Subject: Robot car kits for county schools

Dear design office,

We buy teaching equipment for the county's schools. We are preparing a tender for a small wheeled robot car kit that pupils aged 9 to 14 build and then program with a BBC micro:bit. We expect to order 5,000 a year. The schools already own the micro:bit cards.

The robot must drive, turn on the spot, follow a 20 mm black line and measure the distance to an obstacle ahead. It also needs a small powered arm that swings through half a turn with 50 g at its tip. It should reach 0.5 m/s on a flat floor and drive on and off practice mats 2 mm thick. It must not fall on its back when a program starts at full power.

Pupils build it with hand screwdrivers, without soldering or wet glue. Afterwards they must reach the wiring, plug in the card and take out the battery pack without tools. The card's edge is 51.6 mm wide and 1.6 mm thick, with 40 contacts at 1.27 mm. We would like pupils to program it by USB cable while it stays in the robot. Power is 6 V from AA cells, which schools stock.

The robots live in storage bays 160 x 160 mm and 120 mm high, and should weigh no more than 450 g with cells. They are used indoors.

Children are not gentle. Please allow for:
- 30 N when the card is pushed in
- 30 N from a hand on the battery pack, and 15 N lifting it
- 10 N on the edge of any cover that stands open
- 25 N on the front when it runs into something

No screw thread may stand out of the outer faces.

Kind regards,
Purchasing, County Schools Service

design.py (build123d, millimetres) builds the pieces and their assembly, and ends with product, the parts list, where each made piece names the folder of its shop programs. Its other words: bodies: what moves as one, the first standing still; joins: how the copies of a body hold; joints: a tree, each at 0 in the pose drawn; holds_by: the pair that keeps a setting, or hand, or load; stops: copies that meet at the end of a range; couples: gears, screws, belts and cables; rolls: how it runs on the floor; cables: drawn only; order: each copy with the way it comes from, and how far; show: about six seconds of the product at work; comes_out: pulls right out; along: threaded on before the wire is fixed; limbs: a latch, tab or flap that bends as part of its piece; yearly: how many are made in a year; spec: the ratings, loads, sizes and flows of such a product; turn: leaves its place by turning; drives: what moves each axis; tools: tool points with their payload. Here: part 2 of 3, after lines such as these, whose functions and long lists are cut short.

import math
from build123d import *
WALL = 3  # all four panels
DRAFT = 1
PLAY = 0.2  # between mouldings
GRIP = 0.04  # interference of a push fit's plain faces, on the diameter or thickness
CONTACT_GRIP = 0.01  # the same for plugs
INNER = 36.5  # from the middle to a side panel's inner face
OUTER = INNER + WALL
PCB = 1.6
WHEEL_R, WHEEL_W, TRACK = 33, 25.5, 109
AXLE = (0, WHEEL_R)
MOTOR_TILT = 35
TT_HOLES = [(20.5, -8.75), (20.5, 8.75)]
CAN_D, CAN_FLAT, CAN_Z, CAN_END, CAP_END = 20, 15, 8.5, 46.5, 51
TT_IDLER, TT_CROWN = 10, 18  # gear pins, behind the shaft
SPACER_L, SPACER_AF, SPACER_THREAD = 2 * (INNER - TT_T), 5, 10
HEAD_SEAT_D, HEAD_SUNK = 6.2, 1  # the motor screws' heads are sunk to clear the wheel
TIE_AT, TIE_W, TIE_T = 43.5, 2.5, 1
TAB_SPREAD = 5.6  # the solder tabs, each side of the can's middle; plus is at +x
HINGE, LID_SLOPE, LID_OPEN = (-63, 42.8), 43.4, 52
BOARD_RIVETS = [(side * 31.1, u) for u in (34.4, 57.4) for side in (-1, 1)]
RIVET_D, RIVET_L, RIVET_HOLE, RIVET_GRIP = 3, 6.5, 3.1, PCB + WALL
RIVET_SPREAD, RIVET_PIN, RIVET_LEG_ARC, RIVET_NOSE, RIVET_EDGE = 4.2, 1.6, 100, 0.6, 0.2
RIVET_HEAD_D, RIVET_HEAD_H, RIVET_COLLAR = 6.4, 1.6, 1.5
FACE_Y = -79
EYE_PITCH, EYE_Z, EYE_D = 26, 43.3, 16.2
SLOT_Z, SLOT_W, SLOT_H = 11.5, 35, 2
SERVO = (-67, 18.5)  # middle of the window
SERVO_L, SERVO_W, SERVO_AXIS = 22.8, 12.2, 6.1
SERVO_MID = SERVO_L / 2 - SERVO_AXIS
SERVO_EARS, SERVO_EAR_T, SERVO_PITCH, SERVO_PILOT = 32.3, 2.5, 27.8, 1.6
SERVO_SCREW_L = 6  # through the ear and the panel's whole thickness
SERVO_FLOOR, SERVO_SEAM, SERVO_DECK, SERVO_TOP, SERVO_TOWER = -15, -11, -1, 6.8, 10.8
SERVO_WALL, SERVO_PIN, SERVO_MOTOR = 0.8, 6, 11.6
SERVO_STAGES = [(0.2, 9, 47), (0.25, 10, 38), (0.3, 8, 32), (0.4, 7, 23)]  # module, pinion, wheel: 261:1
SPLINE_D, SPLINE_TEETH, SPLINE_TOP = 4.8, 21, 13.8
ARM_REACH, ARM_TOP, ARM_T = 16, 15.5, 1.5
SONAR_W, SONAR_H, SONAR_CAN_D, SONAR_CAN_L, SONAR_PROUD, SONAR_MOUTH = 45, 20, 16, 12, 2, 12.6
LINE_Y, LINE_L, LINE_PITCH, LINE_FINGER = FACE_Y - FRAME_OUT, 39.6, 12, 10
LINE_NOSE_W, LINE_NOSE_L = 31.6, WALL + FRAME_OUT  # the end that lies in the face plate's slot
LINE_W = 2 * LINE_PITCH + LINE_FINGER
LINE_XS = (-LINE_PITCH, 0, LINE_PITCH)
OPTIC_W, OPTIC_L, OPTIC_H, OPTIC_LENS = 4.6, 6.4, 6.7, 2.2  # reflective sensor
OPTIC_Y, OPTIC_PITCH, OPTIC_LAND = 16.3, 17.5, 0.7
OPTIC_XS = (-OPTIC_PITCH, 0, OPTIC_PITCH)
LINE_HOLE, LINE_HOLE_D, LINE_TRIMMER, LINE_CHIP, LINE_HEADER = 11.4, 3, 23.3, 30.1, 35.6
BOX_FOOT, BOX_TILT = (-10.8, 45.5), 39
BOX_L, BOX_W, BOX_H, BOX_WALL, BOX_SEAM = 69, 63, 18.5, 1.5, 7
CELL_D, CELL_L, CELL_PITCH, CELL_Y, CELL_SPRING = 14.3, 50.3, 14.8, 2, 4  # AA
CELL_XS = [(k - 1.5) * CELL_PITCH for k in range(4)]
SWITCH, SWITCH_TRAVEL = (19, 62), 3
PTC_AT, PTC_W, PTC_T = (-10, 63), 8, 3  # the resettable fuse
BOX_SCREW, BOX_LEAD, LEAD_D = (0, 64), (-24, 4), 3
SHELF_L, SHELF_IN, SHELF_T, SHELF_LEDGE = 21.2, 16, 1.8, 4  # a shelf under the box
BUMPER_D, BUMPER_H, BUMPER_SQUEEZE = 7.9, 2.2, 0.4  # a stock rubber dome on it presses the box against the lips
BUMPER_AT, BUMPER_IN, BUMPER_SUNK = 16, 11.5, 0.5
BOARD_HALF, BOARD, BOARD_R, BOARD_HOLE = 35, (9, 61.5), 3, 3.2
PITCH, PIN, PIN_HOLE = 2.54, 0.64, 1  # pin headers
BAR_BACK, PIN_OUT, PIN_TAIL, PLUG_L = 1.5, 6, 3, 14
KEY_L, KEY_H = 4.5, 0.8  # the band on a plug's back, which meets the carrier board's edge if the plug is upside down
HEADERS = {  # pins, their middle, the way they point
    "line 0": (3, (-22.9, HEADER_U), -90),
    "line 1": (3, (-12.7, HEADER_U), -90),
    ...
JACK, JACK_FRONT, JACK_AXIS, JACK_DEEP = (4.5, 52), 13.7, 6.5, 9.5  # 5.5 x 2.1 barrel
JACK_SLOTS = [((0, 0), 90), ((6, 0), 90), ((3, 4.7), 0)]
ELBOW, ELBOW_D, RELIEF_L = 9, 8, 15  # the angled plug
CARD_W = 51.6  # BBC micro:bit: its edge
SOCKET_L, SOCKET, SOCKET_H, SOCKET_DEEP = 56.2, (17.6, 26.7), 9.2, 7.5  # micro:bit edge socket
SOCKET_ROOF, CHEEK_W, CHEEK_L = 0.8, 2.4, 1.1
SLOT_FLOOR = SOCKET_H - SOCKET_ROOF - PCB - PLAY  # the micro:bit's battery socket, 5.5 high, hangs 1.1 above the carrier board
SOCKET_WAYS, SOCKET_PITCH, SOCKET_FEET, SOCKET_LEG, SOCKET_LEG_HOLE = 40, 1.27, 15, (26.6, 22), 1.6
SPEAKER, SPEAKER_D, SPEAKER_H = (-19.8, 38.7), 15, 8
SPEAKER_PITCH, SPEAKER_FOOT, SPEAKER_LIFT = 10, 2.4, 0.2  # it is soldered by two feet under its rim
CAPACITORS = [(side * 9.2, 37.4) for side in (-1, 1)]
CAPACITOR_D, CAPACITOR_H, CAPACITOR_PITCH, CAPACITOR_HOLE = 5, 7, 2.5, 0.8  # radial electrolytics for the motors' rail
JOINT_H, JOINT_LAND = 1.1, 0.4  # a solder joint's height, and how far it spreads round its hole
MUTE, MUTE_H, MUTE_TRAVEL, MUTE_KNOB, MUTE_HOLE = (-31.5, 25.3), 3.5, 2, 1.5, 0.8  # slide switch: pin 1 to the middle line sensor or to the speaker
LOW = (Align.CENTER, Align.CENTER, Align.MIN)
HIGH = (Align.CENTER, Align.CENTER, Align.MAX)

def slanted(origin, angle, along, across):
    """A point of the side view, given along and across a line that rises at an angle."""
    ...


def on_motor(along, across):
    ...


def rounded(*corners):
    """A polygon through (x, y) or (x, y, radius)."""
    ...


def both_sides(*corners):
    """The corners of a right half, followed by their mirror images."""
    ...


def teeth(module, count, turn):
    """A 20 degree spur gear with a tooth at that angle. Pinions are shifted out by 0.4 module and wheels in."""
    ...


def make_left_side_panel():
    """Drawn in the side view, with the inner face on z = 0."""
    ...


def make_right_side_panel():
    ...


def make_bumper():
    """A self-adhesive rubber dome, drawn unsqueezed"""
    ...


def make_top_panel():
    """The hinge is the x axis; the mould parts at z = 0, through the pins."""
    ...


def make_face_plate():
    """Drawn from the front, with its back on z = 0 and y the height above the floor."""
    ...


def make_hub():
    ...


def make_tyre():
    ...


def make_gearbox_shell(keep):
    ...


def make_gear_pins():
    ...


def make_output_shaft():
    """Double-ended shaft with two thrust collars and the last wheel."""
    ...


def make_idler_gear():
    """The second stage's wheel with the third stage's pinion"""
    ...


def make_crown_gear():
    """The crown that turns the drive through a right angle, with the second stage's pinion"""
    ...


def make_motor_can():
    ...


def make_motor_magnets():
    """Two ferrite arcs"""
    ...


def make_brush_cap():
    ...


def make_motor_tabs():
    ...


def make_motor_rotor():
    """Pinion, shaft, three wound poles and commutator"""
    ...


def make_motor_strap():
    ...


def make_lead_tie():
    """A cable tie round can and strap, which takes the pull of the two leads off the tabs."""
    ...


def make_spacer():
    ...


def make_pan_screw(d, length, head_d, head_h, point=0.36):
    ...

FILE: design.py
def make_push_rivet():
    """Drawn with its pin pushed home, which spreads the two legs over the hole's rim. The head bears on z = 0."""
    shank, spread, pin = RIVET_D / 2, RIVET_SPREAD / 2, RIVET_PIN / 2
    flare = RIVET_HOLE / 2 - shank - RIVET_GRIP  # from here a leg leans out at 45 degrees, through the rim
    with BuildPart() as leg:
        with BuildSketch(Plane.XZ.rotated((0, 0, -RIVET_LEG_ARC / 2))):
            add(rounded((pin, -RIVET_COLLAR), (pin, -RIVET_L, RIVET_NOSE), (spread, -RIVET_L, RIVET_NOSE),
                        (spread, flare - (spread - shank), RIVET_NOSE), (shank, flare), (shank, -RIVET_COLLAR)))
        revolve(axis=Axis.Z, revolution_arc=RIVET_LEG_ARC)
        fillet(leg.faces().filter_by(GeomType.PLANE).filter_by(Axis.Z).edges().filter_by_position(Axis.Z, -RIVET_L, -RIVET_COLLAR, (True, False)), RIVET_EDGE)
    with BuildPart() as rivet:
        with BuildSketch(Plane.XZ):  # pin, collar and head
            add(rounded((0, -RIVET_L), (pin, -RIVET_L, RIVET_NOSE), (pin, -RIVET_COLLAR), (shank, -RIVET_COLLAR), (shank, 0),
                        (RIVET_HEAD_D / 2, 0), (RIVET_HEAD_D / 2, RIVET_HEAD_H, RIVET_HEAD_H / 2), (0, RIVET_HEAD_H)))
        revolve(axis=Axis.Z)
        with PolarLocations(0, 2):
            add(leg.part)
    return rivet.part


# ---------------------------------------------------------------- Servo (bought): z is the output, the ears' underside is z = 0


def servo_case():
    with BuildPart() as case:
        with BuildSketch(Plane.XY.offset(SERVO_FLOOR)):
            with Locations((SERVO_MID, 0)):
                RectangleRounded(SERVO_L, SERVO_W, 0.8)
        extrude(amount=SERVO_TOP - SERVO_FLOOR)
        chamfer(case.faces().filter_by(Plane.XY).edges(), 0.4)
        with BuildSketch():
            with Locations((SERVO_MID, 0)):
                RectangleRounded(SERVO_EARS, SERVO_W, 0.8)
                with Locations((-SERVO_PITCH / 2, 0), (SERVO_PITCH / 2, 0)):
                    Circle(1.15, mode=Mode.SUBTRACT)
                with Locations((-SERVO_EARS / 2, 0), (SERVO_EARS / 2, 0)):
                    Rectangle(4, 1.1, mode=Mode.SUBTRACT)
        extrude(amount=SERVO_EAR_T)
        with Locations((0, 0, SERVO_TOP - 1)):
            Cylinder(SERVO_W / 2 - 0.3, SERVO_TOWER - SERVO_TOP + 1, align=LOW)
            with Locations((SERVO_PIN, 0)):
                Cylinder(2.8, SERVO_TOWER - SERVO_TOP + 1, align=LOW)
        # Rooms for the gears above the deck, and for motor, potentiometer and board below it
        for low, high in ((SERVO_DECK, SERVO_TOP - 1), (SERVO_FLOOR + SERVO_WALL, SERVO_DECK - 1)):
            with Locations((SERVO_MID, 0, low)):
                Box(SERVO_L - 2 * SERVO_WALL, SERVO_W - 2 * SERVO_WALL, high - low, align=LOW, mode=Mode.SUBTRACT)
        Cylinder(5.1, 8.8, align=LOW, mode=Mode.SUBTRACT)
        Cylinder(SPLINE_D / 2 + 0.05, SERVO_TOWER, align=LOW, mode=Mode.SUBTRACT)
        Cylinder(0.63, 6, mode=Mode.SUBTRACT)
        with Locations((SERVO_PIN, 0)):
            Cylinder(2.1, 8.8, align=LOW, mode=Mode.SUBTRACT)
            with Locations((0, 0, SERVO_DECK - 0.8)):
                Cylinder(0.5, SERVO_TOWER - SERVO_DECK, align=LOW, mode=Mode.SUBTRACT)
        with Locations((SERVO_MOTOR, 0)):
            Cylinder(1.3, 6, mode=Mode.SUBTRACT)
        with Locations((1.6 - SERVO_AXIS, 0, SERVO_FLOOR)):
            Box(1.6, 4.4, 3, mode=Mode.SUBTRACT)  # the lead's way out
    return case.part


def make_servo_case(low, high):
    with BuildPart() as part:
        add(servo_case())
        with Locations((0, 0, low)):
            Box(60, 30, high - low, align=LOW, mode=Mode.INTERSECT)
    return part.part


def make_servo_gear(stage, hub, wheel, top):
    """The wheel of one stage with the pinion of the next; stages 0 and 2 turn on the pin, stage 1 on the output's axis."""
    module, _, count = SERVO_STAGES[stage]
    next_module, next_count, _ = SERVO_STAGES[stage + 1]
    with BuildPart() as gear:
        with Locations((0, 0, hub)):
            Cylinder(0.9, top - hub, align=LOW)
        extrude(teeth(module, count, 180 / count + (180 if stage == 2 else 0)).moved(Pos(0, 0, wheel[0])), wheel[1] - wheel[0])
        extrude(teeth(next_module, next_count, 0 if stage == 1 else 180).moved(Pos(0, 0, wheel[1])), top - wheel[1])
        Cylinder(0.63 if stage == 1 else 0.53, 30, mode=Mode.SUBTRACT)
    return gear.part


def spline():
    with BuildSketch() as section:
        Polygon(*[slanted((0, 0), 180 * k / SPLINE_TEETH, SPLINE_D / 2 - 0.25 * (k % 2), 0) for k in range(2 * SPLINE_TEETH)], align=None)
    return section.sketch


def make_servo_output():
    module, _, count = SERVO_STAGES[-1]
    with BuildPart() as output:
        with Locations((0, 0, SERVO_DECK - 5)):
            Cylinder(0.6, 12, align=LOW)  # turns the potentiometer
        with Locations((0, 0, 4.4)):
            Cylinder(SPLINE_D / 2, SERVO_TOWER - 4.1, align=LOW)
        extrude(teeth(module, count, 180 / count).moved(Pos(0, 0, 6)), 2.7)
        extrude(spline().moved(Pos(0, 0, SERVO_TOWER + 0.3)), SPLINE_TOP - SERVO_TOWER - 0.3)
        with Locations((0, 0, SPLINE_TOP)):
            Hole(1, 4.5)
    return output.part


def make_servo_pinion():
    module, count, _ = SERVO_STAGES[0]
    with BuildPart() as pinion:
        with Locations((0, 0, SERVO_DECK - 6)):
            Cylinder(0.4, 7, align=LOW)
        extrude(teeth(module, count, 180).moved(Pos(0, 0, SERVO_DECK - 0.9)), 2.3)
    return pinion.part


def make_servo_motor():
    with BuildPart() as motor:
        with Locations((SERVO_MOTOR, 0, SERVO_DECK - 1)):
            Cylinder(4, 10, align=HIGH)
            Hole(0.43, 5.1)
    return motor.part


def make_servo_pot():
    with BuildPart() as pot:
        with Locations((0, 0, SERVO_DECK - 1)):
            Box(9.5, 9.5, 5, align=HIGH)
            Hole(0.63, 4.1)
        with Locations(*[(4, y, SERVO_DECK - 6) for y in (-2.5, 0, 2.5)]):
            Box(0.4, 0.8, 5, align=HIGH)  # legs to the board
    return pot.part


def make_servo_board():
    with BuildPart() as board:
        with Locations((SERVO_MID + 1, 0, SERVO_DECK - 11)):
            Box(18, 9, 0.8, align=HIGH)
            with Locations((-3, 0, -0.8)):
                Box(5, 4, 1.2, align=HIGH)  # control chip
    return board.part


def make_servo_pin():
    with BuildPart() as pin:
        with Locations((SERVO_PIN, 0, SERVO_DECK - 0.8)):
            Cylinder(0.5, SERVO_TOWER - SERVO_DECK, align=LOW)
    return pin.part


def make_servo_horn():
    with BuildPart() as horn:
        with Locations((0, 0, SERVO_TOWER + 0.3)):
            Cylinder(3.5, ARM_TOP - SERVO_TOWER - 0.3, align=LOW)
        with BuildSketch(Plane.XY.offset(ARM_TOP - ARM_T)):
            add(rounded((0, -3), (ARM_REACH, -1.9, 1.7), (ARM_REACH, 1.9, 1.7), (0, 3)))
            with Locations(*[(ARM_REACH - 1.8 - 2 * k, 0) for k in range(5)]):
                Circle(0.5, mode=Mode.SUBTRACT)
        extrude(amount=ARM_T)
        extrude(spline().moved(Pos(0, 0, SERVO_TOWER)), SPLINE_TOP - SERVO_TOWER, mode=Mode.SUBTRACT)
        with Locations((0, 0, ARM_TOP)):
            CounterBoreHole(1.05, 2.3, 1.1, 3)
    return horn.part


# ---------------------------------------------------------------- Sonar (bought): the board's front is z = 0, y is up


def pin_places(count):
    """A header's pins along y."""
    return [(0, (k - (count - 1) / 2) * PITCH) for k in range(count)]


SONAR_HEADER = Location((0, 1.5 - SONAR_H / 2, -PCB)) * Rot(0, 180, -90)


def make_sonar_board():
    with BuildPart() as board:
        Box(SONAR_W, SONAR_H, PCB, align=HIGH)
        with GridLocations(SONAR_W - 3.6, SONAR_H - 3.6, 2, 2):
            Hole(1)
        with Locations(*[(SONAR_HEADER * Pos(*p)).position for p in pin_places(4)]):
            Hole(PIN_HOLE / 2)
    return board.part


def make_sonar_can():
    with BuildPart() as can:
        Cylinder(SONAR_CAN_D / 2, SONAR_CAN_L, align=LOW)
        fillet(can.edges().group_by(Axis.Z)[-1], 0.5)
        with Locations((0, 0, SONAR_CAN_L)):
            Hole(SONAR_MOUTH / 2, SONAR_CAN_L - 3)
        with Locations((0, 0, 3)):
            Cone(1.5, 3.6, 4.5, align=LOW)  # the resonator behind the mesh
        with Locations((0, 0, 6)):
            Cone(0.3, 3.3, 1.5, align=LOW, mode=Mode.SUBTRACT)
    return can.part


def make_sonar_mesh():
    with BuildPart() as mesh:
        with Locations((0, 0, 3)):
            Cylinder(SONAR_MOUTH / 2, SONAR_CAN_L - 3.5, align=LOW)
            Cylinder(4, 1, align=LOW, mode=Mode.SUBTRACT)
        with Locations((0, 0, 3.5)):
            Cylinder(SONAR_MOUTH / 2 - 0.3, SONAR_CAN_L - 4.3, align=LOW, mode=Mode.SUBTRACT)
        with BuildSketch(Plane.XY.offset(SONAR_CAN_L - 1)):
            with GridLocations(0.9, 0.9, 13, 13):
                Rectangle(0.6, 0.6)
            Circle(SONAR_MOUTH / 2 - 0.45, mode=Mode.INTERSECT)
        extrude(amount=1, mode=Mode.SUBTRACT)
    return mesh.part


def make_sonar_chips():
    with BuildPart() as chips:
        with Locations((-15, 0, -PCB), (0, 3, -PCB), (15, 0, -PCB)):
            Box(4, 9, 1.5, align=HIGH)
        with Locations((-19.8, 0, -PCB), (-9, 0, -PCB), (-5.5, 0, -PCB), (5.5, 0, -PCB), (9, 0, -PCB), (19.8, 0, -PCB)):
            with GridLocations(0, 2.4, 1, 5):
                Box(1.6, 0.8, 0.5, align=HIGH)  # resistors and capacitors
    return chips.part


def make_sonar_crystal():
    with BuildPart() as crystal:
        with BuildSketch():
            with Locations((0, SONAR_H / 2 - 2.8)):
                SlotOverall(10, 3.8)
        extrude(amount=3.5)
    return crystal.part


# ---------------------------------------------------------------- Line sensor (bought): its parts stand on z = 0, which faces the floor


def make_line_board():
    """A nose for the face plate's slot, three fingers, and a wing on each outer finger for its optic."""
    wing, reach = OPTIC_PITCH + OPTIC_W / 2 + OPTIC_LAND, OPTIC_L / 2 + OPTIC_LAND
    with BuildPart() as board:
        with BuildSketch():
            add(rounded(*both_sides((LINE_NOSE_W / 2, 0), (LINE_NOSE_W / 2, LINE_NOSE_L), (LINE_W / 2, LINE_NOSE_L), (LINE_W / 2, OPTIC_Y - reach, 0.5),
                                    (wing, OPTIC_Y - reach, 1.5), (wing, OPTIC_Y + reach, 1.5), (LINE_W / 2, OPTIC_Y + reach, 0.5), (LINE_W / 2, LINE_L))))
            with Locations(*[(side * LINE_PITCH / 2, LINE_NOSE_L + 1) for side in (-1, 1)]):
                Rectangle(LINE_PITCH - LINE_FINGER, LINE_L, align=(Align.CENTER, Align.MIN), mode=Mode.SUBTRACT)
        extrude(amount=PCB, dir=(0, 0, -1))
        with Locations(*[(x, LINE_HOLE) for x in LINE_XS]):
            Hole(LINE_HOLE_D / 2)
        with Locations(*[(x + y, LINE_HEADER) for x in LINE_XS for _, y in pin_places(3)]):
            Hole(PIN_HOLE / 2)
    return board.part


def make_line_optic():
    with BuildPart() as optic:
        with BuildSketch():
            RectangleRounded(OPTIC_W, OPTIC_L, 1.5)
        extrude(amount=OPTIC_H)
        with Locations((0, 0, OPTIC_H)):
            with GridLocations(0, OPTIC_L / 2 - 0.3, 1, 2):
                Hole(OPTIC_LENS / 2, 3)
    return optic.part


def make_line_lenses():
    with BuildPart() as lenses:
        with Locations((0, 0, OPTIC_H - 3)):
            with GridLocations(0, OPTIC_L / 2 - 0.3, 1, 2):
                Cylinder(OPTIC_LENS / 2, 2.9, align=LOW)
        fillet(lenses.edges().group_by(Axis.Z)[-1], 1)
    return lenses.part


def make_trimmer():
    with BuildPart() as trimmer:
        Box(6.5, 7, 2.8, align=LOW)
    return trimmer.part


def make_trimmer_rotor():
    with BuildPart() as rotor:
        with Locations((0, 0, 2.8)):
            Cylinder(3.1, 1.6, align=LOW)
        with Locations((0, 0, 4.4)):
            Box(4.4, 0.8, 2, mode=Mode.SUBTRACT)
            Box(0.8, 2.6, 2, mode=Mode.SUBTRACT)
    return rotor.part


def make_comparator():
    with BuildPart() as chip:
        Box(4.9, 3.9, 1.5, align=LOW)
        with GridLocations(1.27, 4.8, 4, 2):
            Box(0.4, 1.2, 0.8, align=LOW)
        with Locations((-3.8, -1)):
            with GridLocations(0, 2.6, 1, 3):
                Box(0.8, 1.6, 0.5, align=LOW)  # the channel's lamp and resistors
    return chip.part


# ---------------------------------------------------------------- Headers and plugs (bought): the pins point to +x


def make_header_pins(count):
    with BuildPart() as pins:
        with Locations(*pin_places(count)):
            with Locations((0, 0, -PIN_TAIL)):
                Box(PIN, PIN, PIN_TAIL + (PITCH + PIN) / 2, align=LOW)
            with Locations((0, 0, PITCH / 2)):
                Box(BAR_BACK + PITCH + PIN_OUT, PIN, PIN, align=(Align.MIN, Align.CENTER, Align.CENTER))
    return pins.part


def make_header_bar(count):
    with BuildPart() as bar:
        with Locations((BAR_BACK + PITCH / 2, 0)):
            Box(PITCH, count * PITCH, PITCH, align=LOW)
        add(make_header_pins(count), mode=Mode.SUBTRACT)
    return bar.part


def make_plug(count, keyed=True):
    """A 2.54 mm crimp housing, in its place on a header. A servo's has no band: plus is its middle pin."""
    start = BAR_BACK + PITCH
    with BuildPart() as plug:
        with Locations((start + PLUG_L / 2, 0, PITCH / 2)):
            Box(PLUG_L, count * PITCH - 0.04, PITCH - 0.04)
        if keyed:
            with Locations((start + PLUG_L - KEY_L / 2, 0, PITCH / 2)):
                Box(KEY_L, count * PITCH - 0.04, PITCH / 2 + KEY_H, align=LOW)
        for _, y in pin_places(count):
            with Locations((start, y, PITCH / 2)):
                Box(2 * PIN_OUT + 1, PIN - CONTACT_GRIP, PIN - CONTACT_GRIP, mode=Mode.SUBTRACT)
                with Locations((PLUG_L, 0)):
                    Box(6, 1.8, 1.8, mode=Mode.SUBTRACT)  # the wire's way in
                with Locations((5, 0, PITCH / 2)):
                    Box(2.5, 1.4, 0.8, mode=Mode.SUBTRACT)  # the contact's latch window
    return plug.part


# ---------------------------------------------------------------- Carrier board and the units soldered to it


def header_place(name):
    _, at, turn = HEADERS[name]
    return Location((*at, PCB), (0, 0, turn))


def header_holes(name):
    return [(header_place(name) * Pos(*p)).position for p in pin_places(HEADERS[name][0])]


def make_carrier_board():
    with BuildPart() as board:
        with BuildSketch():
            with Locations((0, sum(BOARD) / 2)):
                RectangleRounded(2 * BOARD_HALF, BOARD[1] - BOARD[0], BOARD_R)
            with Locations(*BOARD_RIVETS):
                Circle(BOARD_HOLE / 2, mode=Mode.SUBTRACT)
            with Locations(*[(p.X, p.Y) for name in HEADERS for p in header_holes(name)]):
                Circle(PIN_HOLE / 2, mode=Mode.SUBTRACT)
            with Locations(*[(side * SOCKET_LEG[0], SOCKET_LEG[1]) for side in (-1, 1)]):
                Circle(SOCKET_LEG_HOLE / 2, mode=Mode.SUBTRACT)
            for (x, y), turn in JACK_SLOTS:
                with Locations((JACK[0] + x, JACK[1] + y)):
                    SlotOverall(3, 1, rotation=turn, mode=Mode.SUBTRACT)
            with Locations(*CAPACITORS):
                with GridLocations(CAPACITOR_PITCH, 0, 2, 1):
                    Circle(CAPACITOR_HOLE / 2, mode=Mode.SUBTRACT)
            with Locations(MUTE):
                with GridLocations(0, PITCH, 1, 3):
                    Circle(MUTE_HOLE / 2, mode=Mode.SUBTRACT)
        extrude(amount=PCB)
    return board.part


def make_edge_socket():
    """Stands on the board's outer face, z = 0; the micro:bit slides in from +y."""
    low, high = SOCKET
    with BuildPart() as socket:
        with Locations((0, (low + high) / 2)):
            Box(SOCKET_L, high - low, SOCKET_H, align=LOW)
        with Locations(*[(side * (SOCKET_L - CHEEK_W) / 2, low) for side in (-1, 1)]):
            Box(CHEEK_W, 2 * CHEEK_L, SOCKET_H, align=LOW)  # cheeks beside the contacts' tails
        chamfer(socket.faces().sort_by(Axis.Z)[-1].edges(), 0.25)
        with Locations((0, high, SLOT_FLOOR + (PCB + PLAY) / 2)):
            Box(CARD_W + 0.6, 2 * SOCKET_DEEP, PCB + PLAY, mode=Mode.SUBTRACT)  # micro:bit edge: 51.6 x 1.6
            mouth = socket.edges(Select.LAST).group_by(Axis.Y)[-1]
        chamfer(mouth, 0.5)
    return socket.part


def make_socket_contacts():
    """The contacts' tails, and two legs that are soldered through the board and hold the socket down."""
    low, top, toe = SOCKET[0], SOCKET_H - SOCKET_ROOF, SOCKET_FEET - 0.6
    with BuildPart() as contacts:
        for k in range(SOCKET_WAYS):
            with BuildSketch(Plane.YZ.offset((k - (SOCKET_WAYS - 1) / 2) * SOCKET_PITCH)):
                Polygon((low, top), (low - 1.1, top), (low - 1.1, 0.25), (toe, 0.25), (toe, 0), (low - 0.85, 0), (low - 0.85, top - 0.25), (low, top - 0.25), align=None)
            extrude(amount=0.25, both=True)
        with Locations(*[(side * SOCKET_LEG[0], SOCKET_LEG[1]) for side in (-1, 1)]):
            Cylinder(SOCKET_LEG_HOLE / 2 - 0.1, PCB - 0.1, align=HIGH)
    return contacts.part


def make_speaker():
    with BuildPart() as speaker:
        with Locations((0, 0, SPEAKER_LIFT)):
            Cylinder(SPEAKER_D / 2, SPEAKER_H - SPEAKER_LIFT, align=LOW)
        chamfer(speaker.edges().group_by(Axis.Z)[-1], 0.3)
        with Locations((0, 0, SPEAKER_H)):
            Hole(SPEAKER_D / 2 - 1.2, 0.8)  # the diaphragm lies inside the rim
        with GridLocations(SPEAKER_PITCH, 0, 2, 1):
            Box(SPEAKER_FOOT, SPEAKER_FOOT, SPEAKER_LIFT, align=LOW)
    return speaker.part


def make_capacitor():
    with BuildPart() as can:
        Cylinder(CAPACITOR_D / 2, CAPACITOR_H, align=LOW)
        fillet(can.edges().filter_by(GeomType.CIRCLE), 0.4)
    return can.part


def make_capacitor_leads():
    with BuildPart() as leads:
        with GridLocations(CAPACITOR_PITCH, 0, 2, 1):
            Cylinder(0.25, PIN_TAIL, align=HIGH)
    return leads.part


def make_solder():
    """The joints that stand on the carrier board's outer face, z = 0, round the tails of the jack, the headers and the capacitors."""
    with BuildPart() as solder:
        with Locations(*[(p.X, p.Y) for name in HEADERS for p in header_holes(name)]):
            Cone(PIN / 2 + 0.2, PIN_HOLE / 2 + JOINT_LAND, JOINT_H, align=HIGH)
            Box(PIN, PIN, 2 * PIN_TAIL, mode=Mode.SUBTRACT)
        with Locations(*CAPACITORS):
            with GridLocations(CAPACITOR_PITCH, 0, 2, 1):
                Cone(0.4, CAPACITOR_HOLE / 2 + JOINT_LAND, JOINT_H, align=HIGH)
            add(make_capacitor_leads(), mode=Mode.SUBTRACT)
        for (x, y), turn in JACK_SLOTS:
            with BuildSketch():
                with Locations((JACK[0] + x, JACK[1] + y)):
                    SlotOverall(3 + 2 * JOINT_LAND, 1 + 2 * JOINT_LAND + 0.4, rotation=turn)
            extrude(amount=-JOINT_H, taper=20)
        with Locations((*JACK, PCB)):
            add(make_jack_contacts(), mode=Mode.SUBTRACT)
    return solder.part


def make_mute_switch():
    with BuildPart() as switch:
        Box(3.6, 8.6, MUTE_H, align=LOW)
        with Locations((0, 0, MUTE_H)):
            Box(MUTE_KNOB + 0.1, MUTE_KNOB + MUTE_TRAVEL, 2, mode=Mode.SUBTRACT)
            with Locations((0, 0, -0.4)):
                Box(2.7, 6.4, 1.1, align=HIGH, mode=Mode.SUBTRACT)
        with GridLocations(0, PITCH, 1, 3):
            Box(0.5, 0.3, PCB + 1, align=HIGH)
    return switch.part


def make_mute_knob():
    with BuildPart() as knob:
        with Locations((0, -MUTE_TRAVEL / 2, MUTE_H - 1.45)):
            Box(2.6, 4, 1, align=LOW)
            Box(MUTE_KNOB, MUTE_KNOB, 3.2, align=LOW)
    return knob.part


def make_jack():
    """The centre pin's terminal is the origin; the plug comes from +x."""
    with BuildPart() as jack:
        with Locations((JACK_FRONT - 1.75, 0)):
            Box(3.5, 9, 11, align=LOW)
        with Locations((JACK_FRONT / 2 - 0.4, 0)):
            Box(JACK_FRONT + 0.8, 9, JACK_AXIS, align=LOW)
            with Locations((0, 0, JACK_AXIS)):
                Cylinder(4.05, JACK_FRONT + 0.8, rotation=(0, 90, 0))
        with Locations((JACK_FRONT, 0, JACK_AXIS)):
            Cylinder(2.8, 2 * JACK_DEEP, rotation=(0, 90, 0), mode=Mode.SUBTRACT)
        add(make_jack_contacts(), mode=Mode.SUBTRACT)
    return jack.part


def make_jack_contacts():
    with BuildPart() as contacts:
        with Locations((JACK_FRONT / 2 - 0.9, 0, JACK_AXIS)):
            Cylinder(1.05, JACK_FRONT - 1.8, rotation=(0, 90, 0))
        for (at, turn), top in zip(JACK_SLOTS, (JACK_AXIS, 3.5, 3.5)):
            with Locations((*at, -3.2)):
                Box(2.2, 0.8, top + 3.2, rotation=(0, 0, turn), align=LOW)
    return contacts.part


def make_plug_barrel():
    with BuildPart() as barrel:
        with BuildSketch(Plane.YZ.offset(-JACK_DEEP)):
            Circle(2.75)
            Circle(1.05 - CONTACT_GRIP / 2, mode=Mode.SUBTRACT)
        extrude(amount=JACK_DEEP + 1.5)
    return barrel.part


def make_plug_grip():
    """The angled plug's moulded grip and its ribbed strain relief, which points up the lid."""
    with BuildPart() as grip:
        with BuildSketch(Plane.YZ.offset(1.5)):
            Circle(ELBOW_D / 2)
        extrude(amount=ELBOW + ELBOW_D / 2 - 1.5)
        fillet(grip.edges().group_by(Axis.X)[-1], 1.5)
        with Locations(Location((ELBOW, 0, 0), (-90, 0, 0))):
            Cone(3.4, 2.6, RELIEF_L, align=LOW)
            for k in range(4):
                with Locations((0, 0, 6 + 2.2 * k)):
                    Cylinder(5, 0.9, mode=Mode.SUBTRACT)
                    Cylinder(2.1, 0.9)
            with Locations((0, 0, RELIEF_L)):
                Hole(LEAD_D / 2 + 0.1, 3)
    return grip.part


# ---------------------------------------------------------------- Battery box (bought)

PLATE_T, CELL_BAY = CELL_Y - BOX_WALL, CELL_D + 0.7
CELL_ROOM = CELL_L + CELL_SPRING + 2 * PLATE_T
PLATES = [(BOX_WALL, a, b) for a, b in ((0, 0), (1, 2), (3, 3))] + [(BOX_WALL + CELL_ROOM - PLATE_T, a, b) for a, b in ((0, 1), (2, 3))]  # y, first and last cell

def battery_box():
    with BuildPart() as box:
        Box(BOX_W, BOX_L, BOX_H, align=(Align.CENTER, Align.MIN, Align.MIN))
        fillet(box.edges().filter_by(Axis.Y), 2.5)
        fillet(box.faces().filter_by(Plane.XZ).edges(), 1)
        with Locations((0, BOX_WALL, BOX_H / 2)):
            Box(BOX_W - 2 * BOX_WALL, CELL_ROOM, CELL_BAY, align=(Align.CENTER, Align.MIN, Align.CENTER), mode=Mode.SUBTRACT)
        with BuildSketch(Plane.XY.offset(BOX_WALL)):  # room for the switch and the lead, round the screw's boss
            with Locations((0, (CELL_ROOM + BOX_L + 1) / 2)):
                Rectangle(BOX_W - 2 * BOX_WALL - 1, BOX_L - CELL_ROOM - 2 * BOX_WALL - 1)
            with Locations(BOX_SCREW):
                Circle(3.2, mode=Mode.SUBTRACT)
        extrude(amount=BOX_H - 2 * BOX_WALL, mode=Mode.SUBTRACT)
        with Locations(*[((CELL_XS[a] + CELL_XS[b]) / 2, y + PLATE_T / 2, BOX_H - 0.7) for y, a, b in PLATES]):
            Box(4 - GRIP, PLATE_T - GRIP / 2, 2, align=HIGH, mode=Mode.SUBTRACT)  # slots for the contacts' tangs
        with Locations((*PTC_AT, BOX_H - 0.7)):
            Box(PTC_W - GRIP, PTC_T - GRIP, 2, align=HIGH, mode=Mode.SUBTRACT)  # and one for the fuse
        with Locations((*SWITCH, BOX_H - BOX_WALL)):
            Box(12, 6, 4, align=HIGH)  # the switch's body
        with Locations((*SWITCH, BOX_H)):
            Box(3.5 + SWITCH_TRAVEL, 3.7, 6, mode=Mode.SUBTRACT)
            with Locations((0, 0, -3.5)):
                Box(6 + SWITCH_TRAVEL + 1, 3.7, 1.2, mode=Mode.SUBTRACT)
        with Locations((BOX_LEAD[0], BOX_L, BOX_LEAD[1])):
            Cylinder(LEAD_D / 2 + 0.1, 6, rotation=(90, 0, 0), mode=Mode.SUBTRACT)
        with Locations(Location(BOX_SCREW, (180, 0, 0))):
            CounterBoreHole(1.15, 2.3, 4, BOX_SEAM)
            Hole(0.8, 12)
        with Locations(*[(0, 8 + 1.8 * k, 0) for k in range(6)]):
            Box(14, 0.8, 0.6, mode=Mode.SUBTRACT)  # thumb grip
        with BuildSketch(Plane.XZ.offset(-BOX_L)):  # the spare knock-out for the lead
            with Locations((-BOX_LEAD[0], BOX_SEAM + 2)):
                Rectangle(6, 4)
                with Locations((0, -0.2)):
                    Rectangle(5.2, 3.6, mode=Mode.SUBTRACT)
        extrude(amount=0.3, mode=Mode.SUBTRACT)
        with BuildSketch(Plane.XY.offset(BOX_SEAM - 0.15)):  # the seam between case and lid
            with Locations((0, BOX_L / 2)):
                Rectangle(BOX_W + 2, BOX_L + 2)
                RectangleRounded(BOX_W - 0.6, BOX_L - 0.6, 1, mode=Mode.SUBTRACT)
        extrude(amount=0.3, mode=Mode.SUBTRACT)
    return box.part


def make_battery_half(keep):
    with BuildPart() as half:
        add(battery_box())
        split(bisect_by=Plane.XY.offset(BOX_SEAM), keep=keep)
    return half.part


def make_switch_knob():
    with BuildPart() as knob:
        with Locations((SWITCH[0] - SWITCH_TRAVEL / 2, SWITCH[1], BOX_H - 4)):
            Box(6, 3.5, 1, align=LOW)
            Box(3.5, 3.5, 4.8, align=LOW)
            with Locations(*[(x, 0, 4.8) for x in (-0.9, 0, 0.9)]):
                Box(0.4, 4, 0.6, mode=Mode.SUBTRACT)
    return knob.part


def make_battery_ptc():
    """A resettable fuse between the last cell and the switch"""
    with BuildPart() as ptc:
        with Locations((*PTC_AT, BOX_H - 0.7)):
            Box(PTC_W, PTC_T, PTC_W, align=HIGH)
    return ptc.part


def cell_place(k):
    """The cells lie head to tail; each has its spring at its flat end."""
    return Location((CELL_XS[k], CELL_Y + (CELL_L if k % 2 else CELL_SPRING), BOX_H / 2), (90 if k % 2 else -90, 0, 0))


def make_battery_contacts():
    with BuildPart() as contacts:
        for y, a, b in PLATES:
            with Locations(((CELL_XS[a] + CELL_XS[b]) / 2, y + PLATE_T / 2, BOX_H / 2)):
                Box(CELL_XS[b] - CELL_XS[a] + 10, PLATE_T, 10)
                Box(4, PLATE_T, BOX_H / 2 - 0.7, align=LOW)
        with Locations(*[cell_place(k) for k in range(4)]):
            Cone(4, 2.5, CELL_SPRING, align=HIGH)
            Cone(3.4, 1.9, CELL_SPRING, align=HIGH, mode=Mode.SUBTRACT)
    return contacts.part


def make_cell():
    with BuildPart() as cell:
        Cylinder(CELL_D / 2, CELL_L - 1.2, align=LOW)
        chamfer(cell.edges().filter_by(GeomType.CIRCLE), 0.4)
        Cylinder(2.55, CELL_L, align=LOW)
    return cell.part


# ---------------------------------------------------------------- Where things stand

SIDES = (1, -1)  # left, right
LID = Location((0, *HINGE), (LID_SLOPE, 0, 0))
CARRIER = LID * Location((0, 0, -WALL / 2), (0, 180, 0))
FACE = Location((0, FACE_Y + WALL, 0), (90, 0, 0))
SONAR = FACE * Pos(0, EYE_Z, WALL + SONAR_PROUD - SONAR_CAN_L)
LINE = Location((0, LINE_Y, SLOT_Z - PCB / 2), (0, 180, 0))
BOX = Location((0, *BOX_FOOT), (BOX_TILT, 0, 0))
BUMPERS = [BOX * Location((side * (INNER - BUMPER_IN), BUMPER_AT, BUMPER_SQUEEZE - BUMPER_H), (0, -side * DRAFT / 2, 0)) for side in SIDES]
SERVO_AT = Plane((-OUTER, SERVO[0], SERVO[1] - SERVO_MID), x_dir=(0, 0, 1), z_dir=(-1, 0, 0)).location
MOTORS = [Plane((side * SPACER_L / 2, *AXLE), x_dir=(0, *slanted((0, 0), MOTOR_TILT, 1, 0)), z_dir=(side, 0, 0)).location for side in SIDES]
CANS = [motor * Plane.YZ.location * Pos(0, CAN_Z) for motor in MOTORS]
WHEELS = [motor * Location((0, 0, (TRACK - SPACER_L) / 2), (0, 0, 180)) for motor in MOTORS]
MUTE_AT = CARRIER * Location(MUTE, (0, 180, 0))
JACK_AT = CARRIER * Pos(*JACK, PCB)
PLUG_AT = JACK_AT * Pos(JACK_FRONT, 0, JACK_AXIS)
ON_CARRIER = {name: CARRIER * header_place(name) for name in HEADERS}
ON_SONAR = SONAR * SONAR_HEADER
ON_LINE = [LINE * Location((x, LINE_HEADER), (0, 0, 90)) for x in LINE_XS]
TWO_WAY = [ON_CARRIER["left motor"], ON_CARRIER["right motor"]]
THREE_WAY = [ON_CARRIER[f"line {k}"] for k in range(3)]
FOUR_WAY, SERVO_PLUG = ON_CARRIER["sonar"], ON_CARRIER["servo"]

if __name__ == "__main__":
    hub, tyre, spacer, cell = make_hub(), make_tyre(), make_spacer(), make_cell()
    inner_shell, outer_shell, gear_pins = make_gearbox_shell(Keep.BOTTOM), make_gearbox_shell(Keep.TOP), make_gear_pins()
    output_shaft, idler_gear, crown_gear, motor_rotor = make_output_shaft(), make_idler_gear(), make_crown_gear(), make_motor_rotor()
    motor_can, motor_magnets, brush_cap, motor_tabs, motor_strap = make_motor_can(), make_motor_magnets(), make_brush_cap(), make_motor_tabs(), make_motor_strap()
    lead_tie = make_lead_tie()
    motor_screw, board_rivet, servo_screw = make_pan_screw(3, 30, 5.6, 2.4), make_push_rivet(), make_pan_screw(2, SERVO_SCREW_L, 4, 1.6, 0.24)
    sonar_can, sonar_mesh = make_sonar_can(), make_sonar_mesh()
    optic, lenses, trimmer, trimmer_rotor, comparator = make_line_optic(), make_line_lenses(), make_trimmer(), make_trimmer_rotor(), make_comparator()
    bar, pins, plug = ({n: make(n) for n in (2, 3, 4)} for make in (make_header_bar, make_header_pins, make_plug))
    line_bar, line_pins = make_header_bar(3), make_header_pins(3)
    capacitor, capacitor_leads, bumper = make_capacitor(), make_capacitor_leads(), make_bumper()
    eyes = [SONAR * Pos(side * EYE_PITCH / 2, 0) for side in SIDES]
    assembly = Compound(children=[
        Plane.YZ.offset(-INNER).location * make_right_side_panel(),  # Right side panel-1
        Plane.YZ.offset(INNER).location * make_left_side_panel(),  # Left side panel-1
        LID * make_top_panel(),  # Top panel-1
        FACE * make_face_plate(),  # Face plate-1
        *[at * bumper for at in BUMPERS],  # Bumper
        *[at * hub for at in WHEELS],  # Hub
        *[at * tyre for at in WHEELS],  # Tyre
        *[Plane.YZ.offset(-SPACER_L / 2).location * Location(on_motor(*hole), MOTOR_TILT) * spacer for hole in TT_HOLES],  # Spacer
        *[Location((side * (OUTER - HEAD_SUNK), *on_motor(*hole)), (0, 90 * side, 0)) * motor_screw for side in SIDES for hole in TT_HOLES],  # Motor screw
        *[at * inner_shell for at in MOTORS],  # Gearbox inner shell
        *[at * outer_shell for at in MOTORS],  # Gearbox outer shell
        *[at * gear_pins for at in MOTORS],  # Gear pins
        *[at * output_shaft for at in MOTORS],  # Output shaft
        *[at * Pos(TT_IDLER, 0) * idler_gear for at in MOTORS],  # Idler gear
        *[at * Pos(TT_CROWN, 0) * crown_gear for at in MOTORS],  # Crown gear
        *[at * motor_rotor for at in CANS],  # Motor rotor
        *[at * motor_can for at in CANS],  # Motor can
        *[at * motor_magnets for at in CANS],  # Motor magnets
        *[at * brush_cap for at in CANS],  # Brush cap
        *[at * motor_tabs for at in CANS],  # Motor tabs
        *[at * motor_strap for at in CANS],  # Motor strap
        *[at * lead_tie for at in CANS],  # Lead tie
        SERVO_AT * make_servo_case(SERVO_DECK, SERVO_TOWER),  # Servo top case-1
        SERVO_AT * make_servo_case(SERVO_SEAM, SERVO_DECK),  # Servo middle case-1
        SERVO_AT * make_servo_case(SERVO_FLOOR, SERVO_SEAM),  # Servo bottom case-1
        SERVO_AT * make_servo_motor(),  # Servo motor-1
        SERVO_AT * make_servo_pot(),  # Servo potentiometer-1
        SERVO_AT * make_servo_board(),  # Servo board-1
        SERVO_AT * make_servo_pin(),  # Servo gear pin-1
        SERVO_AT * Pos(SERVO_MOTOR, 0) * make_servo_pinion(),  # Servo pinion-1
        SERVO_AT * Pos(SERVO_PIN, 0) * make_servo_gear(0, -0.95, (-0.7, 0.3), 2.05),  # Servo first gear-1
        SERVO_AT * make_servo_gear(1, -0.95, (0.8, 1.9), 4.3),  # Servo second gear-1
        SERVO_AT * Pos(SERVO_PIN, 0) * make_servo_gear(2, 2.1, (2.5, 4), 8.7),  # Servo third gear-1
        SERVO_AT * make_servo_output(),  # Servo output-1
        SERVO_AT * make_servo_horn(),  # Servo horn-1
        SERVO_AT * Pos(0, 0, ARM_TOP - 1.1) * make_pan_screw(2, 4, 3.6, 1.1, 0.25),  # Horn screw-1
        *[SERVO_AT * Pos(SERVO_MID + side * SERVO_PITCH / 2, 0, SERVO_EAR_T) * servo_screw for side in SIDES],  # Servo screw
        SONAR * make_sonar_board(),  # Sonar board-1
        *[at * sonar_can for at in eyes],  # Sonar can
        *[at * sonar_mesh for at in eyes],  # Sonar mesh
        SONAR * make_sonar_chips(),  # Sonar chips-1
        SONAR * make_sonar_crystal(),  # Sonar crystal-1
        ON_SONAR * make_header_bar(4),  # Sonar header-1
        ON_SONAR * make_header_pins(4),  # Sonar pins-1
        LINE * make_line_board(),  # Line sensor board-1
        *[LINE * Pos(x, OPTIC_Y) * optic for x in OPTIC_XS],  # Line optic
        *[LINE * Pos(x, OPTIC_Y) * lenses for x in OPTIC_XS],  # Line lenses
        *[LINE * Pos(x, LINE_TRIMMER) * trimmer for x in LINE_XS],  # Trimmer
        *[LINE * Pos(x, LINE_TRIMMER) * trimmer_rotor for x in LINE_XS],  # Trimmer rotor
        *[LINE * Pos(x, LINE_CHIP) * comparator for x in LINE_XS],  # Comparator
        *[at * line_bar for at in ON_LINE],  # Line header
        *[at * line_pins for at in ON_LINE],  # Line pins
        CARRIER * make_carrier_board(),  # Carrier board-1
        *[CARRIER * Pos(*at, PCB) * board_rivet for at in BOARD_RIVETS],  # Board rivet
        LID * Pos(0, 0, -WALL / 2) * make_edge_socket(),  # Edge socket-1
        LID * Pos(0, 0, -WALL / 2) * make_socket_contacts(),  # Socket contacts-1
        MUTE_AT * make_mute_switch(),  # Sound switch-1
        MUTE_AT * make_mute_knob(),  # Sound switch knob-1
        CARRIER * Pos(*SPEAKER, PCB) * make_speaker(),  # Speaker-1
        JACK_AT * make_jack(),  # Power jack-1
        JACK_AT * make_jack_contacts(),  # Jack contacts-1
        *[at * bar[2] for at in TWO_WAY],  # Two-way header
        *[at * pins[2] for at in TWO_WAY],  # Two-way pins
        *[at * bar[3] for at in THREE_WAY],  # Three-way header
        *[at * pins[3] for at in THREE_WAY],  # Three-way pins
        FOUR_WAY * bar[4],  # Four-way header-1
        FOUR_WAY * pins[4],  # Four-way pins-1
        SERVO_PLUG * make_header_bar(3),  # Servo header-1
        SERVO_PLUG * make_header_pins(3),  # Servo header pins-1
        *[CARRIER * Pos(*at, PCB) * capacitor for at in CAPACITORS],  # Capacitor
        *[CARRIER * Pos(*at, PCB) * capacitor_leads for at in CAPACITORS],  # Capacitor leads
        CARRIER * make_solder(),  # Solder-1
        *[at * plug[2] for at in TWO_WAY],  # Two-way plug
        *[at * plug[3] for at in (*THREE_WAY, *ON_LINE)],  # Three-way plug
        SERVO_PLUG * make_plug(3, keyed=False),  # Servo plug-1
        *[at * plug[4] for at in (FOUR_WAY, ON_SONAR)],  # Four-way plug
        PLUG_AT * make_plug_barrel(),  # Power plug barrel-1
        PLUG_AT * make_plug_grip(),  # Power plug grip-1
        BOX * make_battery_half(Keep.TOP),  # Battery case-1
        BOX * make_battery_half(Keep.BOTTOM),  # Battery lid-1
        BOX * make_battery_contacts(),  # Battery contacts-1
        BOX * make_battery_ptc(),  # Battery PTC-1
        BOX * make_switch_knob(),  # Switch knob-1
        BOX * Location((*BOX_SCREW, 4), (180, 0, 0)) * make_pan_screw(2, 6, 4, 1.6, 0.24),  # Battery lid screw-1
        *[BOX * cell_place(k) * cell for k in range(4)],  # Cell
    ])


# ---------------------------------------------------------------- Wiring


def spot(place, *point):
    return tuple((place * Pos(*point)).position)


def way(place, *direction):
    return tuple((place * Pos(*direction)).position - place.position)


def stop(body, point, direction):
    return [body, [round(v, 2) for v in point], [round(v, 3) for v in Vector(direction).normalized()]]


def in_plug(body, place, count, k, sense):
    """Where wire k enters a plug (sense -1) or leaves it (sense 1)."""
    return stop(body, spot(place, BAR_BACK + PITCH + PLUG_L - 1, pin_places(count)[k][1], PITCH / 2), way(place, sense, 0, 0))


def wire(colour, d, *stops):
    return {"d": d, "finish": f"{colour} plastic", "through": list(stops)}


def line_lead(n):
    sensor, header = ON_LINE[n], THREE_WAY[n]
    x0, x1 = sensor.position.X, header.position.X
    return [wire(colour, 1.2,
                 in_plug("frame", sensor, 3, 2 - k, 1),
                 stop("frame", (x0 + 1.3 * (1 - k), -19.5, 17), (0, 0, 1)),
                 stop("frame", (x0 + 1.3 * (1 - k), -28, 24.5), (0, -1, 0)),
                 stop("frame", ((x0 + x1) / 2 + 1.3 * (1 - k), -48, 26), (0.02 * (x1 - x0), -1, 0.2)),
                 stop("frame", (x1 + 1.6 * (1 - k), -58, 35.5), (0, 0, 1)),
                 in_plug("lid", header, 3, k, -1)) for k, colour in enumerate(("white", "red", "black"))]


def motor_lead(n):
    """Red is on the same tab of both motors. The right one is turned over, and the carrier board reverses its header to suit."""
    side, header = SIDES[n], TWO_WAY[n]
    x, down = header.position.X, (0, *slanted((0, 0), MOTOR_TILT, -1, 0))
    return [wire(colour, 1.3,
                 stop("frame", (side * SPACER_L / 2, *on_motor(CAN_END + 1.8, TAB_SPREAD * side * s)), down),
                 stop("frame", (side * SPACER_L / 2, *on_motor(TIE_AT - TIE_W / 2, TAB_SPREAD * side * s)), down),
                 stop("frame", (side * 12, *on_motor(31, 2.5 * side * s)), (-0.5 * side, down[1], down[2])),
                 stop("frame", (side * 5.5 + 0.7 * s, *on_motor(14, 1)), (0, -1, -0.5)),
                 stop("frame", (side * 4.5 + 0.7 * s, -20, 31), (0, -1, -0.1)),
                 stop("frame", (x + 0.7 * s, -48, 29.5), (0, -1, 0)),
                 stop("frame", (x + 0.9 * s, -57.5, 37.5), (0, 0, 1)),
                 in_plug("lid", header, 2, k, -1)) for k, (colour, s) in enumerate((("red", 1), ("black", -1)))]


def sonar_lead():
    """A straight lead: supply, trigger, echo and ground at both ends. The HC-SR04's supply pin is at -x."""
    return [wire(colour, 1.1,
                 in_plug("frame", ON_SONAR, 4, 3 - k, 1),
                 stop("frame", (PITCH * (k - 1.5), -61, 14.2), (0, 1, 0)),
                 stop("frame", (k - 15, -53 + 1.3 * k, 15), (-1, 0.2, 0.1)),
                 stop("frame", (-28.4 - 1.2 * k, -51.4 + 0.8 * k, 24), (0, -0.3, 1)),
                 stop("frame", (-22 - 1.6 * k, -57.5, 37.5), (0.3, 0, 1)),
                 in_plug("lid", FOUR_WAY, 4, k, -1)) for k, colour in enumerate(("red", "black", "blue", "green"))]


def servo_lead():
    out, u = spot(SERVO_AT, 1.6 - SERVO_AXIS, 0, SERVO_FLOOR), HEADERS["servo"][1][1]
    return [wire(colour, 1.1,
                 stop("frame", (out[0] - 0.5, out[1] + 1.1 * s, out[2]), (1, 0, 0)),
                 stop("frame", (out[0] + 3.2, out[1] + 1.1 * s, out[2] + 4), (0, 0, 1)),
                 stop("frame", (-22.3, -63 + 1.1 * s, 27), (-0.3, 0.4, 1)),
                 stop("frame", (-26, -52, 36 - 1.1 * s), (0, 1, 0.2)),
                 stop("frame", (-12, -36, 40 - 1.1 * s), (1, 0.1, 0.2)),
                 stop("lid", spot(LID, 2 + 1.1 * s, 34, -13.2), way(LID, 0.1, 1, 0)),
                 stop("lid", spot(LID, 19, u - 1.1 * s, -13.2), way(LID, 1, 0, 0)),
                 stop("lid", spot(LID, 23.5, u - 1.8 * s, -8.8), way(LID, 0, 0, 1)),
                 in_plug("lid", SERVO_PLUG, 3, 1 + s, -1)) for colour, s in (("orange", -1), ("red", 0), ("brown", 1))]


def battery_lead():
    """Its loop behind the box is the slack for opening the lid and drawing the box out"""
    return [wire("black", LEAD_D,
                 stop("battery", spot(BOX, BOX_LEAD[0], BOX_L - 1, BOX_LEAD[1]), way(BOX, 0, 1, 0)),
                 stop("frame", (-12, 51.5, 98.5), (0.7, 0.1, 0)),
                 stop("frame", (15.5, 55, 90.5), (1, -0.3, -0.2)),
                 stop("frame", (24.5, 46, 80.5), (-0.1, -1, -1)),
                 stop("frame", (13.5, 36, 73.5), (-0.9, -0.3, 0.1)),
                 stop("frame", (-20, 30.5, 70), (-0.7, -0.1, -0.2)),
                 stop("frame", (-33.5, 17.5, 72), (-0.1, -0.7, 0.4)),
                 stop("frame", (-32, 4.5, 83.5), (0.5, -0.9, 0.4)),
                 stop("lid", spot(PLUG_AT, ELBOW, RELIEF_L - 2, 0), way(PLUG_AT, 0, -1, 0)))]


# ---------------------------------------------------------------- Product


def unit(name, parts):
    """The pieces of one bought unit: (material, finish, grams) each."""
    return {piece: {"bought": name, "material": m, "finish": f, "grams": g} for piece, (m, f, g) in parts.items()}


def header(piece, pins, size, count):
    return unit(f"pin header {size}, 2.54 mm pitch, angled, 3 A", {piece: ("PBT", "black plastic", 0.02 * count), pins: ("brass", "tin", 0.055 * count)})


def copies(piece, *numbers):
    return [f"{piece}-{n}" for n in numbers]


def headers(size, *numbers):
    return copies(f"{size}-way header", *numbers) + copies(f"{size}-way pins", *numbers)


PURPLE, YELLOW, BLACK, WHITE, BLUE = "#6f32a4 plastic", "#f9c020 plastic", "#202022 plastic", "white plastic", "translucent #1848c8 plastic"
GEARMOTOR = unit("TT gear motor with 1:48 gearbox, 3-6 V, 200 rpm, 1.4 A stalled, shaft on both sides, with tied leads", {
    "Gearbox inner shell": ("ABS", "#f0d030 plastic", 3.6), "Gearbox outer shell": ("ABS", "#f0d030 plastic", 2.4), "Gear pins": ("steel", "steel", 0.5),
    "Output shaft": ("acetal", WHITE, 1.7), "Idler gear": ("acetal", WHITE, 0.4), "Crown gear": ("acetal", WHITE, 0.5), "Motor rotor": ("steel and copper", "copper", 7.5),
    "Motor can": ("steel", "zinc steel", 6.5), "Motor magnets": ("ferrite", "dark grey plastic", 4.5), "Brush cap": ("nylon", BLACK, 1.3), "Motor tabs": ("brass", "brass", 0.02),
    "Motor strap": ("PVC", "clear", 0.4), "Lead tie": ("nylon", WHITE, 0.2)})
HOBBY_SERVO = unit("hobby servo micro 9 g with 261:1 plastic gearbox, 4.8-6 V, 0.15 N m, 0.7 A stalled", {
    "Servo top case": ("PC", BLUE, 1.1), "Servo middle case": ("PC", BLUE, 0.9), "Servo bottom case": ("PC", BLUE, 0.5), "Servo motor": ("steel", "steel", 3.4),
    "Servo potentiometer": ("phenolic", "orange plastic", 1), "Servo board": ("FR4", "green plastic", 0.6), "Servo gear pin": ("steel", "steel", 0.1),
    "Servo pinion": ("acetal", WHITE, 0.1), "Servo first gear": ("acetal", WHITE, 0.1), "Servo second gear": ("acetal", WHITE, 0.15), "Servo third gear": ("acetal", WHITE, 0.2),
    "Servo output": ("acetal", WHITE, 0.5), "Servo horn": ("nylon", WHITE, 0.25), "Horn screw": ("steel", "zinc steel", 0.15)})
SONAR_UNIT = unit("ultrasonic sensor module HC-SR04P, 3 to 5.5 V 15 mA", {
    "Sonar board": ("FR4", "#1a5a96 plastic", 2.8), "Sonar can": ("aluminium", "aluminium", 2.2), "Sonar mesh": ("steel", "blackened steel", 0.1),
    "Sonar chips": ("epoxy", BLACK, 0.4), "Sonar crystal": ("steel", "nickel", 0.5), "Sonar header": ("PBT", BLACK, 0.08), "Sonar pins": ("brass", "tin", 0.22)})
LINE_UNIT = unit("three-channel infrared line sensor module, 3.3 V 45 mA", {
    "Line sensor board": ("FR4", "#54562e plastic", 3.6), "Line optic": ("PC", BLACK, 0.25), "Line lenses": ("epoxy", "#1c2860 plastic", 0.05),
    "Trimmer": ("PBT", "#3c82d2 plastic", 0.25), "Trimmer rotor": ("nylon", WHITE, 0.05), "Comparator": ("epoxy", BLACK, 0.1),
    "Line header": ("PBT", BLACK, 0.06), "Line pins": ("brass", "tin", 0.16)})
BATTERY_UNIT = unit("battery holder with screwed lid, switch and 2 A PTC, 4 x AA, 69 x 63 x 18.5, 6 V", {
    "Battery case": ("ABS", "#303230 plastic", 13), "Battery lid": ("ABS", "#303230 plastic", 9), "Battery contacts": ("steel", "nickel", 3),
    "Battery PTC": ("epoxy", "#d8b020 plastic", 0.3), "Switch knob": ("ABS", "#101010 plastic", 0.1)})

SOLDERED = ["Edge socket-1", "Socket contacts-1", "Sound switch-1", "Power jack-1", "Jack contacts-1", "Speaker-1", "Servo header-1", "Servo header pins-1",
            *headers("Two", 1, 2), *headers("Three", 1, 2, 3), *headers("Four", 1), *copies("Capacitor", 1, 2), *copies("Capacitor leads", 1, 2)]
LID_PLUGS = [*copies("Two-way plug", 1, 2), *copies("Three-way plug", 1, 2, 3), "Four-way plug-1"]
POWER_PLUG = ["Power plug barrel-1", "Power plug grip-1"]
X = [1, 0, 0]
OUT_OF_LID, INTO_LID = way(LID, 0, 0, 1), way(LID, 0, 0, -1)
HANDS = ((1, "left"), (2, "right"))
UNPLUG = PIN_OUT + 0.1
PEAK_Z, CATCH_BEND = 68, 1.15  # a side panel's peak begins above the battery bracket; the degrees that it gives
SERVO_TRAIN = [("horn", "Servo output-1", 0), ("servo third gear", "Servo third gear-1", SERVO_PIN), ("servo second gear", "Servo second gear-1", 0),
               ("servo first gear", "Servo first gear-1", SERVO_PIN), ("servo rotor", "Servo pinion-1", SERVO_MOTOR)]


def hinge(name, at, axis, **more):
    return {"name": name, "type": "hinge", "on": "frame", "moves": name, "at": at, "axis": axis, **more}


def stage(follows, drive, ratio, between):
    return {"follows": follows, "drive": drive, "ratio": ratio, "between": between, "unit": True}


def limb(name, n, low, high, at, axis, angle):
    """A part of a side panel that bends. Its box and root are given as for the left panel's own drawing."""
    side, hand = SIDES[n - 1], dict(HANDS)[n]
    z = sorted((side * low[2], side * high[2]))
    return {"name": f"{hand} {name}", "of": f"{hand.title()} side panel-1", "box": [[*low[:2], z[0]], [*high[:2], z[1]]],
            "at": (side * (INNER + at[2]), *at[:2]), "axis": [axis[0], side * axis[1], side * axis[2]], "range": [0, angle]}


def put(pieces, direction, travel, **more):
    return {"put": pieces, "from": direction, "travel": travel, **more}


def stick_bumper(n):
    return {"put": [f"Bumper-{n}"], "path": [way(BOX, 0, 0, 4), [-SIDES[n - 1] * SHELF_IN, 0, 0]]}


product = {
    "name": "K8 classroom robot",
    "yearly": 5000,
    "pieces": {
        "Left side panel": {"folder": "left_side_panel", "material": "ABS", "finish": PURPLE},
        "Right side panel": {"folder": "right_side_panel", "material": "ABS", "finish": PURPLE},
        "Top panel": {"folder": "top_panel", "material": "ABS", "finish": PURPLE},
        "Face plate": {"folder": "face_plate", "material": "ABS", "finish": PURPLE},
        "Hub": {"folder": "hub", "material": "ABS", "finish": YELLOW},
        "Tyre": {"bought": "model car tyre 66 x 26, hollow, for a 50 mm rim", "material": "rubber NR", "finish": "black rubber", "grams": 19},
        "Bumper": {"bought": "self-adhesive dome bumper 7.9 x 2.2, 60 Shore A", "material": "silicone", "finish": "black rubber", "grams": 0.08},
        "Carrier board": {"folder": "carrier_board", "material": "FR4", "finish": "#5c2258 plastic"},
        "Spacer": {"bought": "hexagon standoff M3 x 35, female-female, 5 across flats, nylon", "material": "nylon", "finish": BLACK, "grams": 0.7,
                   "threads": [{"male": False, "d": 3, "pitch": 0.5, "from": [0, 0, a], "to": [0, 0, b]} for a, b in ((0, SPACER_THREAD), (SPACER_L, SPACER_L - SPACER_THREAD))]},
        "Motor screw": {"bought": "ISO7045 M3x30"},
        "Board rivet": {"bought": "nylon push rivet 3 x 6.5, removable, round ends, grip 4.1 to 5", "material": "nylon", "finish": BLACK, "grams": 0.1},
        # The servo screws cut their thread through a panel's whole 3 mm, and their blunt tips stand out of it inside the robot
        "Servo screw": {"bought": "thread-forming pan head screw for plastics 2 x 6, blunt", "material": "steel", "finish": "nickel", "grams": 0.2,
                        "threads": [{"male": True, "d": 2, "pitch": -0.6, "from": [0, 0, 0], "to": [0, 0, -SERVO_SCREW_L]}]},
        "Cell": {"bought": "CELL AA", "material": "alkaline cell in a steel can", "finish": "#b87333 paint", "grams": 23},
        "Speaker": {"bought": "speaker 15 x 8, surface mount, 8 ohm 0.3 W", "material": "PPS", "finish": BLACK, "grams": 1.8},
        **unit("radial electrolytic capacitor 47 uF 16 V, 5 x 7, leads at 2.5 mm", {"Capacitor": ("aluminium", BLACK, 0.25), "Capacitor leads": ("copper", "tin", 0.01)}),
        "Solder": {"bought": "lead-free solder SAC305", "material": "tin", "finish": "tin", "grams": 0.4},
        **GEARMOTOR, **HOBBY_SERVO, **SONAR_UNIT, **LINE_UNIT, **BATTERY_UNIT,
        "Battery lid screw": {"bought": "thread-forming pan head screw for plastics 2 x 6, blunt", "material": "steel", "finish": "blackened steel", "grams": 0.2,
                              "threads": [{"male": True, "d": 2, "pitch": -0.6, "from": [0, 0, 0], "to": [0, 0, -6]}]},
        **unit("micro:bit edge socket, 40 ways at 1.27 mm, angled, surface mount", {"Edge socket": ("PA6-GF30", "#38383a plastic", 5), "Socket contacts": ("phosphor bronze", "tin", 0.45)}),
        **unit("slide switch, one changeover, 2.54 mm pins, 0.3 A", {"Sound switch": ("PBT", "#38383a plastic", 0.2), "Sound switch knob": ("acetal", BLACK, 0.02)}),
        **unit("power jack DC-005 for a 5.5 x 2.1 plug, board mount, 2.5 A", {"Power jack": ("PBT", BLACK, 1.2), "Jack contacts": ("brass", "nickel", 0.4)}),
        **unit("angled DC plug 5.5 x 2.1 on the battery lead, 2.5 A", {"Power plug barrel": ("brass", "nickel", 1.2), "Power plug grip": ("PVC", BLACK, 1.3)}),
        **header("Two-way header", "Two-way pins", "1x2", 2), **header("Three-way header", "Three-way pins", "1x3", 3),
        **header("Four-way header", "Four-way pins", "1x4", 4), **header("Servo header", "Servo header pins", "1x3", 3),
        **{f"{word}-way plug": {"bought": f"crimp plug 1x{n} with polarising band, 2.54 mm pitch, 3 A, on its lead", "material": "PBT", "finish": BLACK, "grams": 0.2 * n}
           for word, n in (("Two", 2), ("Three", 3), ("Four", 4))},
        "Servo plug": {"bought": "crimp plug 1x3, JR pattern, 2.54 mm pitch, 3 A, on its lead", "material": "PBT", "finish": BLACK, "grams": 0.6},
    },
    "bodies": {
        "frame": ["Right side panel-1"],
        "lid": ["Top panel-1", "Carrier board-1", *copies("Board rivet", 1, 2, 3, 4), *SOLDERED, "Solder-1", *LID_PLUGS, "Servo plug-1", *POWER_PLUG],
        **{f"{hand} wheel": [f"Output shaft-{n}", f"Hub-{n}", f"Tyre-{n}"] for n, hand in HANDS},
        **{f"{hand} {body}": [f"{piece}-{n}"] for n, hand in HANDS for body, piece in (("idler", "Idler gear"), ("crown", "Crown gear"), ("rotor", "Motor rotor"))},
        "horn": ["Servo output-1", "Servo horn-1", "Horn screw-1"],
        **{body: [copy] for body, copy, _ in SERVO_TRAIN[1:]},
        "battery": ["Battery case-1", "Battery lid-1", "Battery contacts-1", "Battery PTC-1", "Battery lid screw-1", *copies("Cell", 1, 2, 3, 4)],
        "switch": ["Switch knob-1"],
        "sound": ["Sound switch knob-1"],
    },
    "joins": [
        *[["Face plate-1", f"{hand} side panel-1", how] for hand in ("Left", "Right") for how in ("snap", "press")],
        *[[f"Gearbox outer shell-{n}", f"{hand.title()} side panel-1", "press"] for n, hand in HANDS],
        ["Line sensor board-1", "Face plate-1", "snap"],
        # A push rivet passes board and panel with its legs closed, and a thumb on its head spreads them; prising the head up frees it again
        *[[copy, held, "snap"] for copy in copies("Board rivet", 1, 2, 3, 4) for held in ("Carrier board-1", "Top panel-1")],
        *[[copy, "Face plate-1", "press"] for copy in ("Sonar can-1", "Sonar can-2", "Line sensor board-1")],
        *[[f"Hub-{n}", f"{piece}-{n}", "press"] for n in (1, 2) for piece in ("Output shaft", "Tyre")],
        *[[copy, "Carrier board-1", "solder"] for copy in SOLDERED if any(word in copy for word in ("pins", "contacts", "leads", "Speaker", "switch"))],
        ["Solder-1", "Carrier board-1", "solder"],
        *[[f"Bumper-{n}", f"{hand.title()} side panel-1", "glue"] for n, hand in HANDS],  # by its own acrylic adhesive; the channel takes the shear
        # Plugs hold by sprung contacts and pull off by hand
        *[[f"{word}-way plug-{n}", f"{word}-way pins-{n}", "press"] for word, count in (("Two", 2), ("Three", 3), ("Four", 1)) for n in range(1, count + 1)],
        *[[f"Three-way plug-{n + 3}", f"Line pins-{n}", "press"] for n in (1, 2, 3)],
        ["Four-way plug-2", "Sonar pins-1", "press"],
        ["Servo plug-1", "Servo header pins-1", "press"],
        ["Power plug barrel-1", "Jack contacts-1", "press"],
        *[[copy, "Battery case-1", "press"] for copy in ("Battery contacts-1", "Battery PTC-1")],
    ],
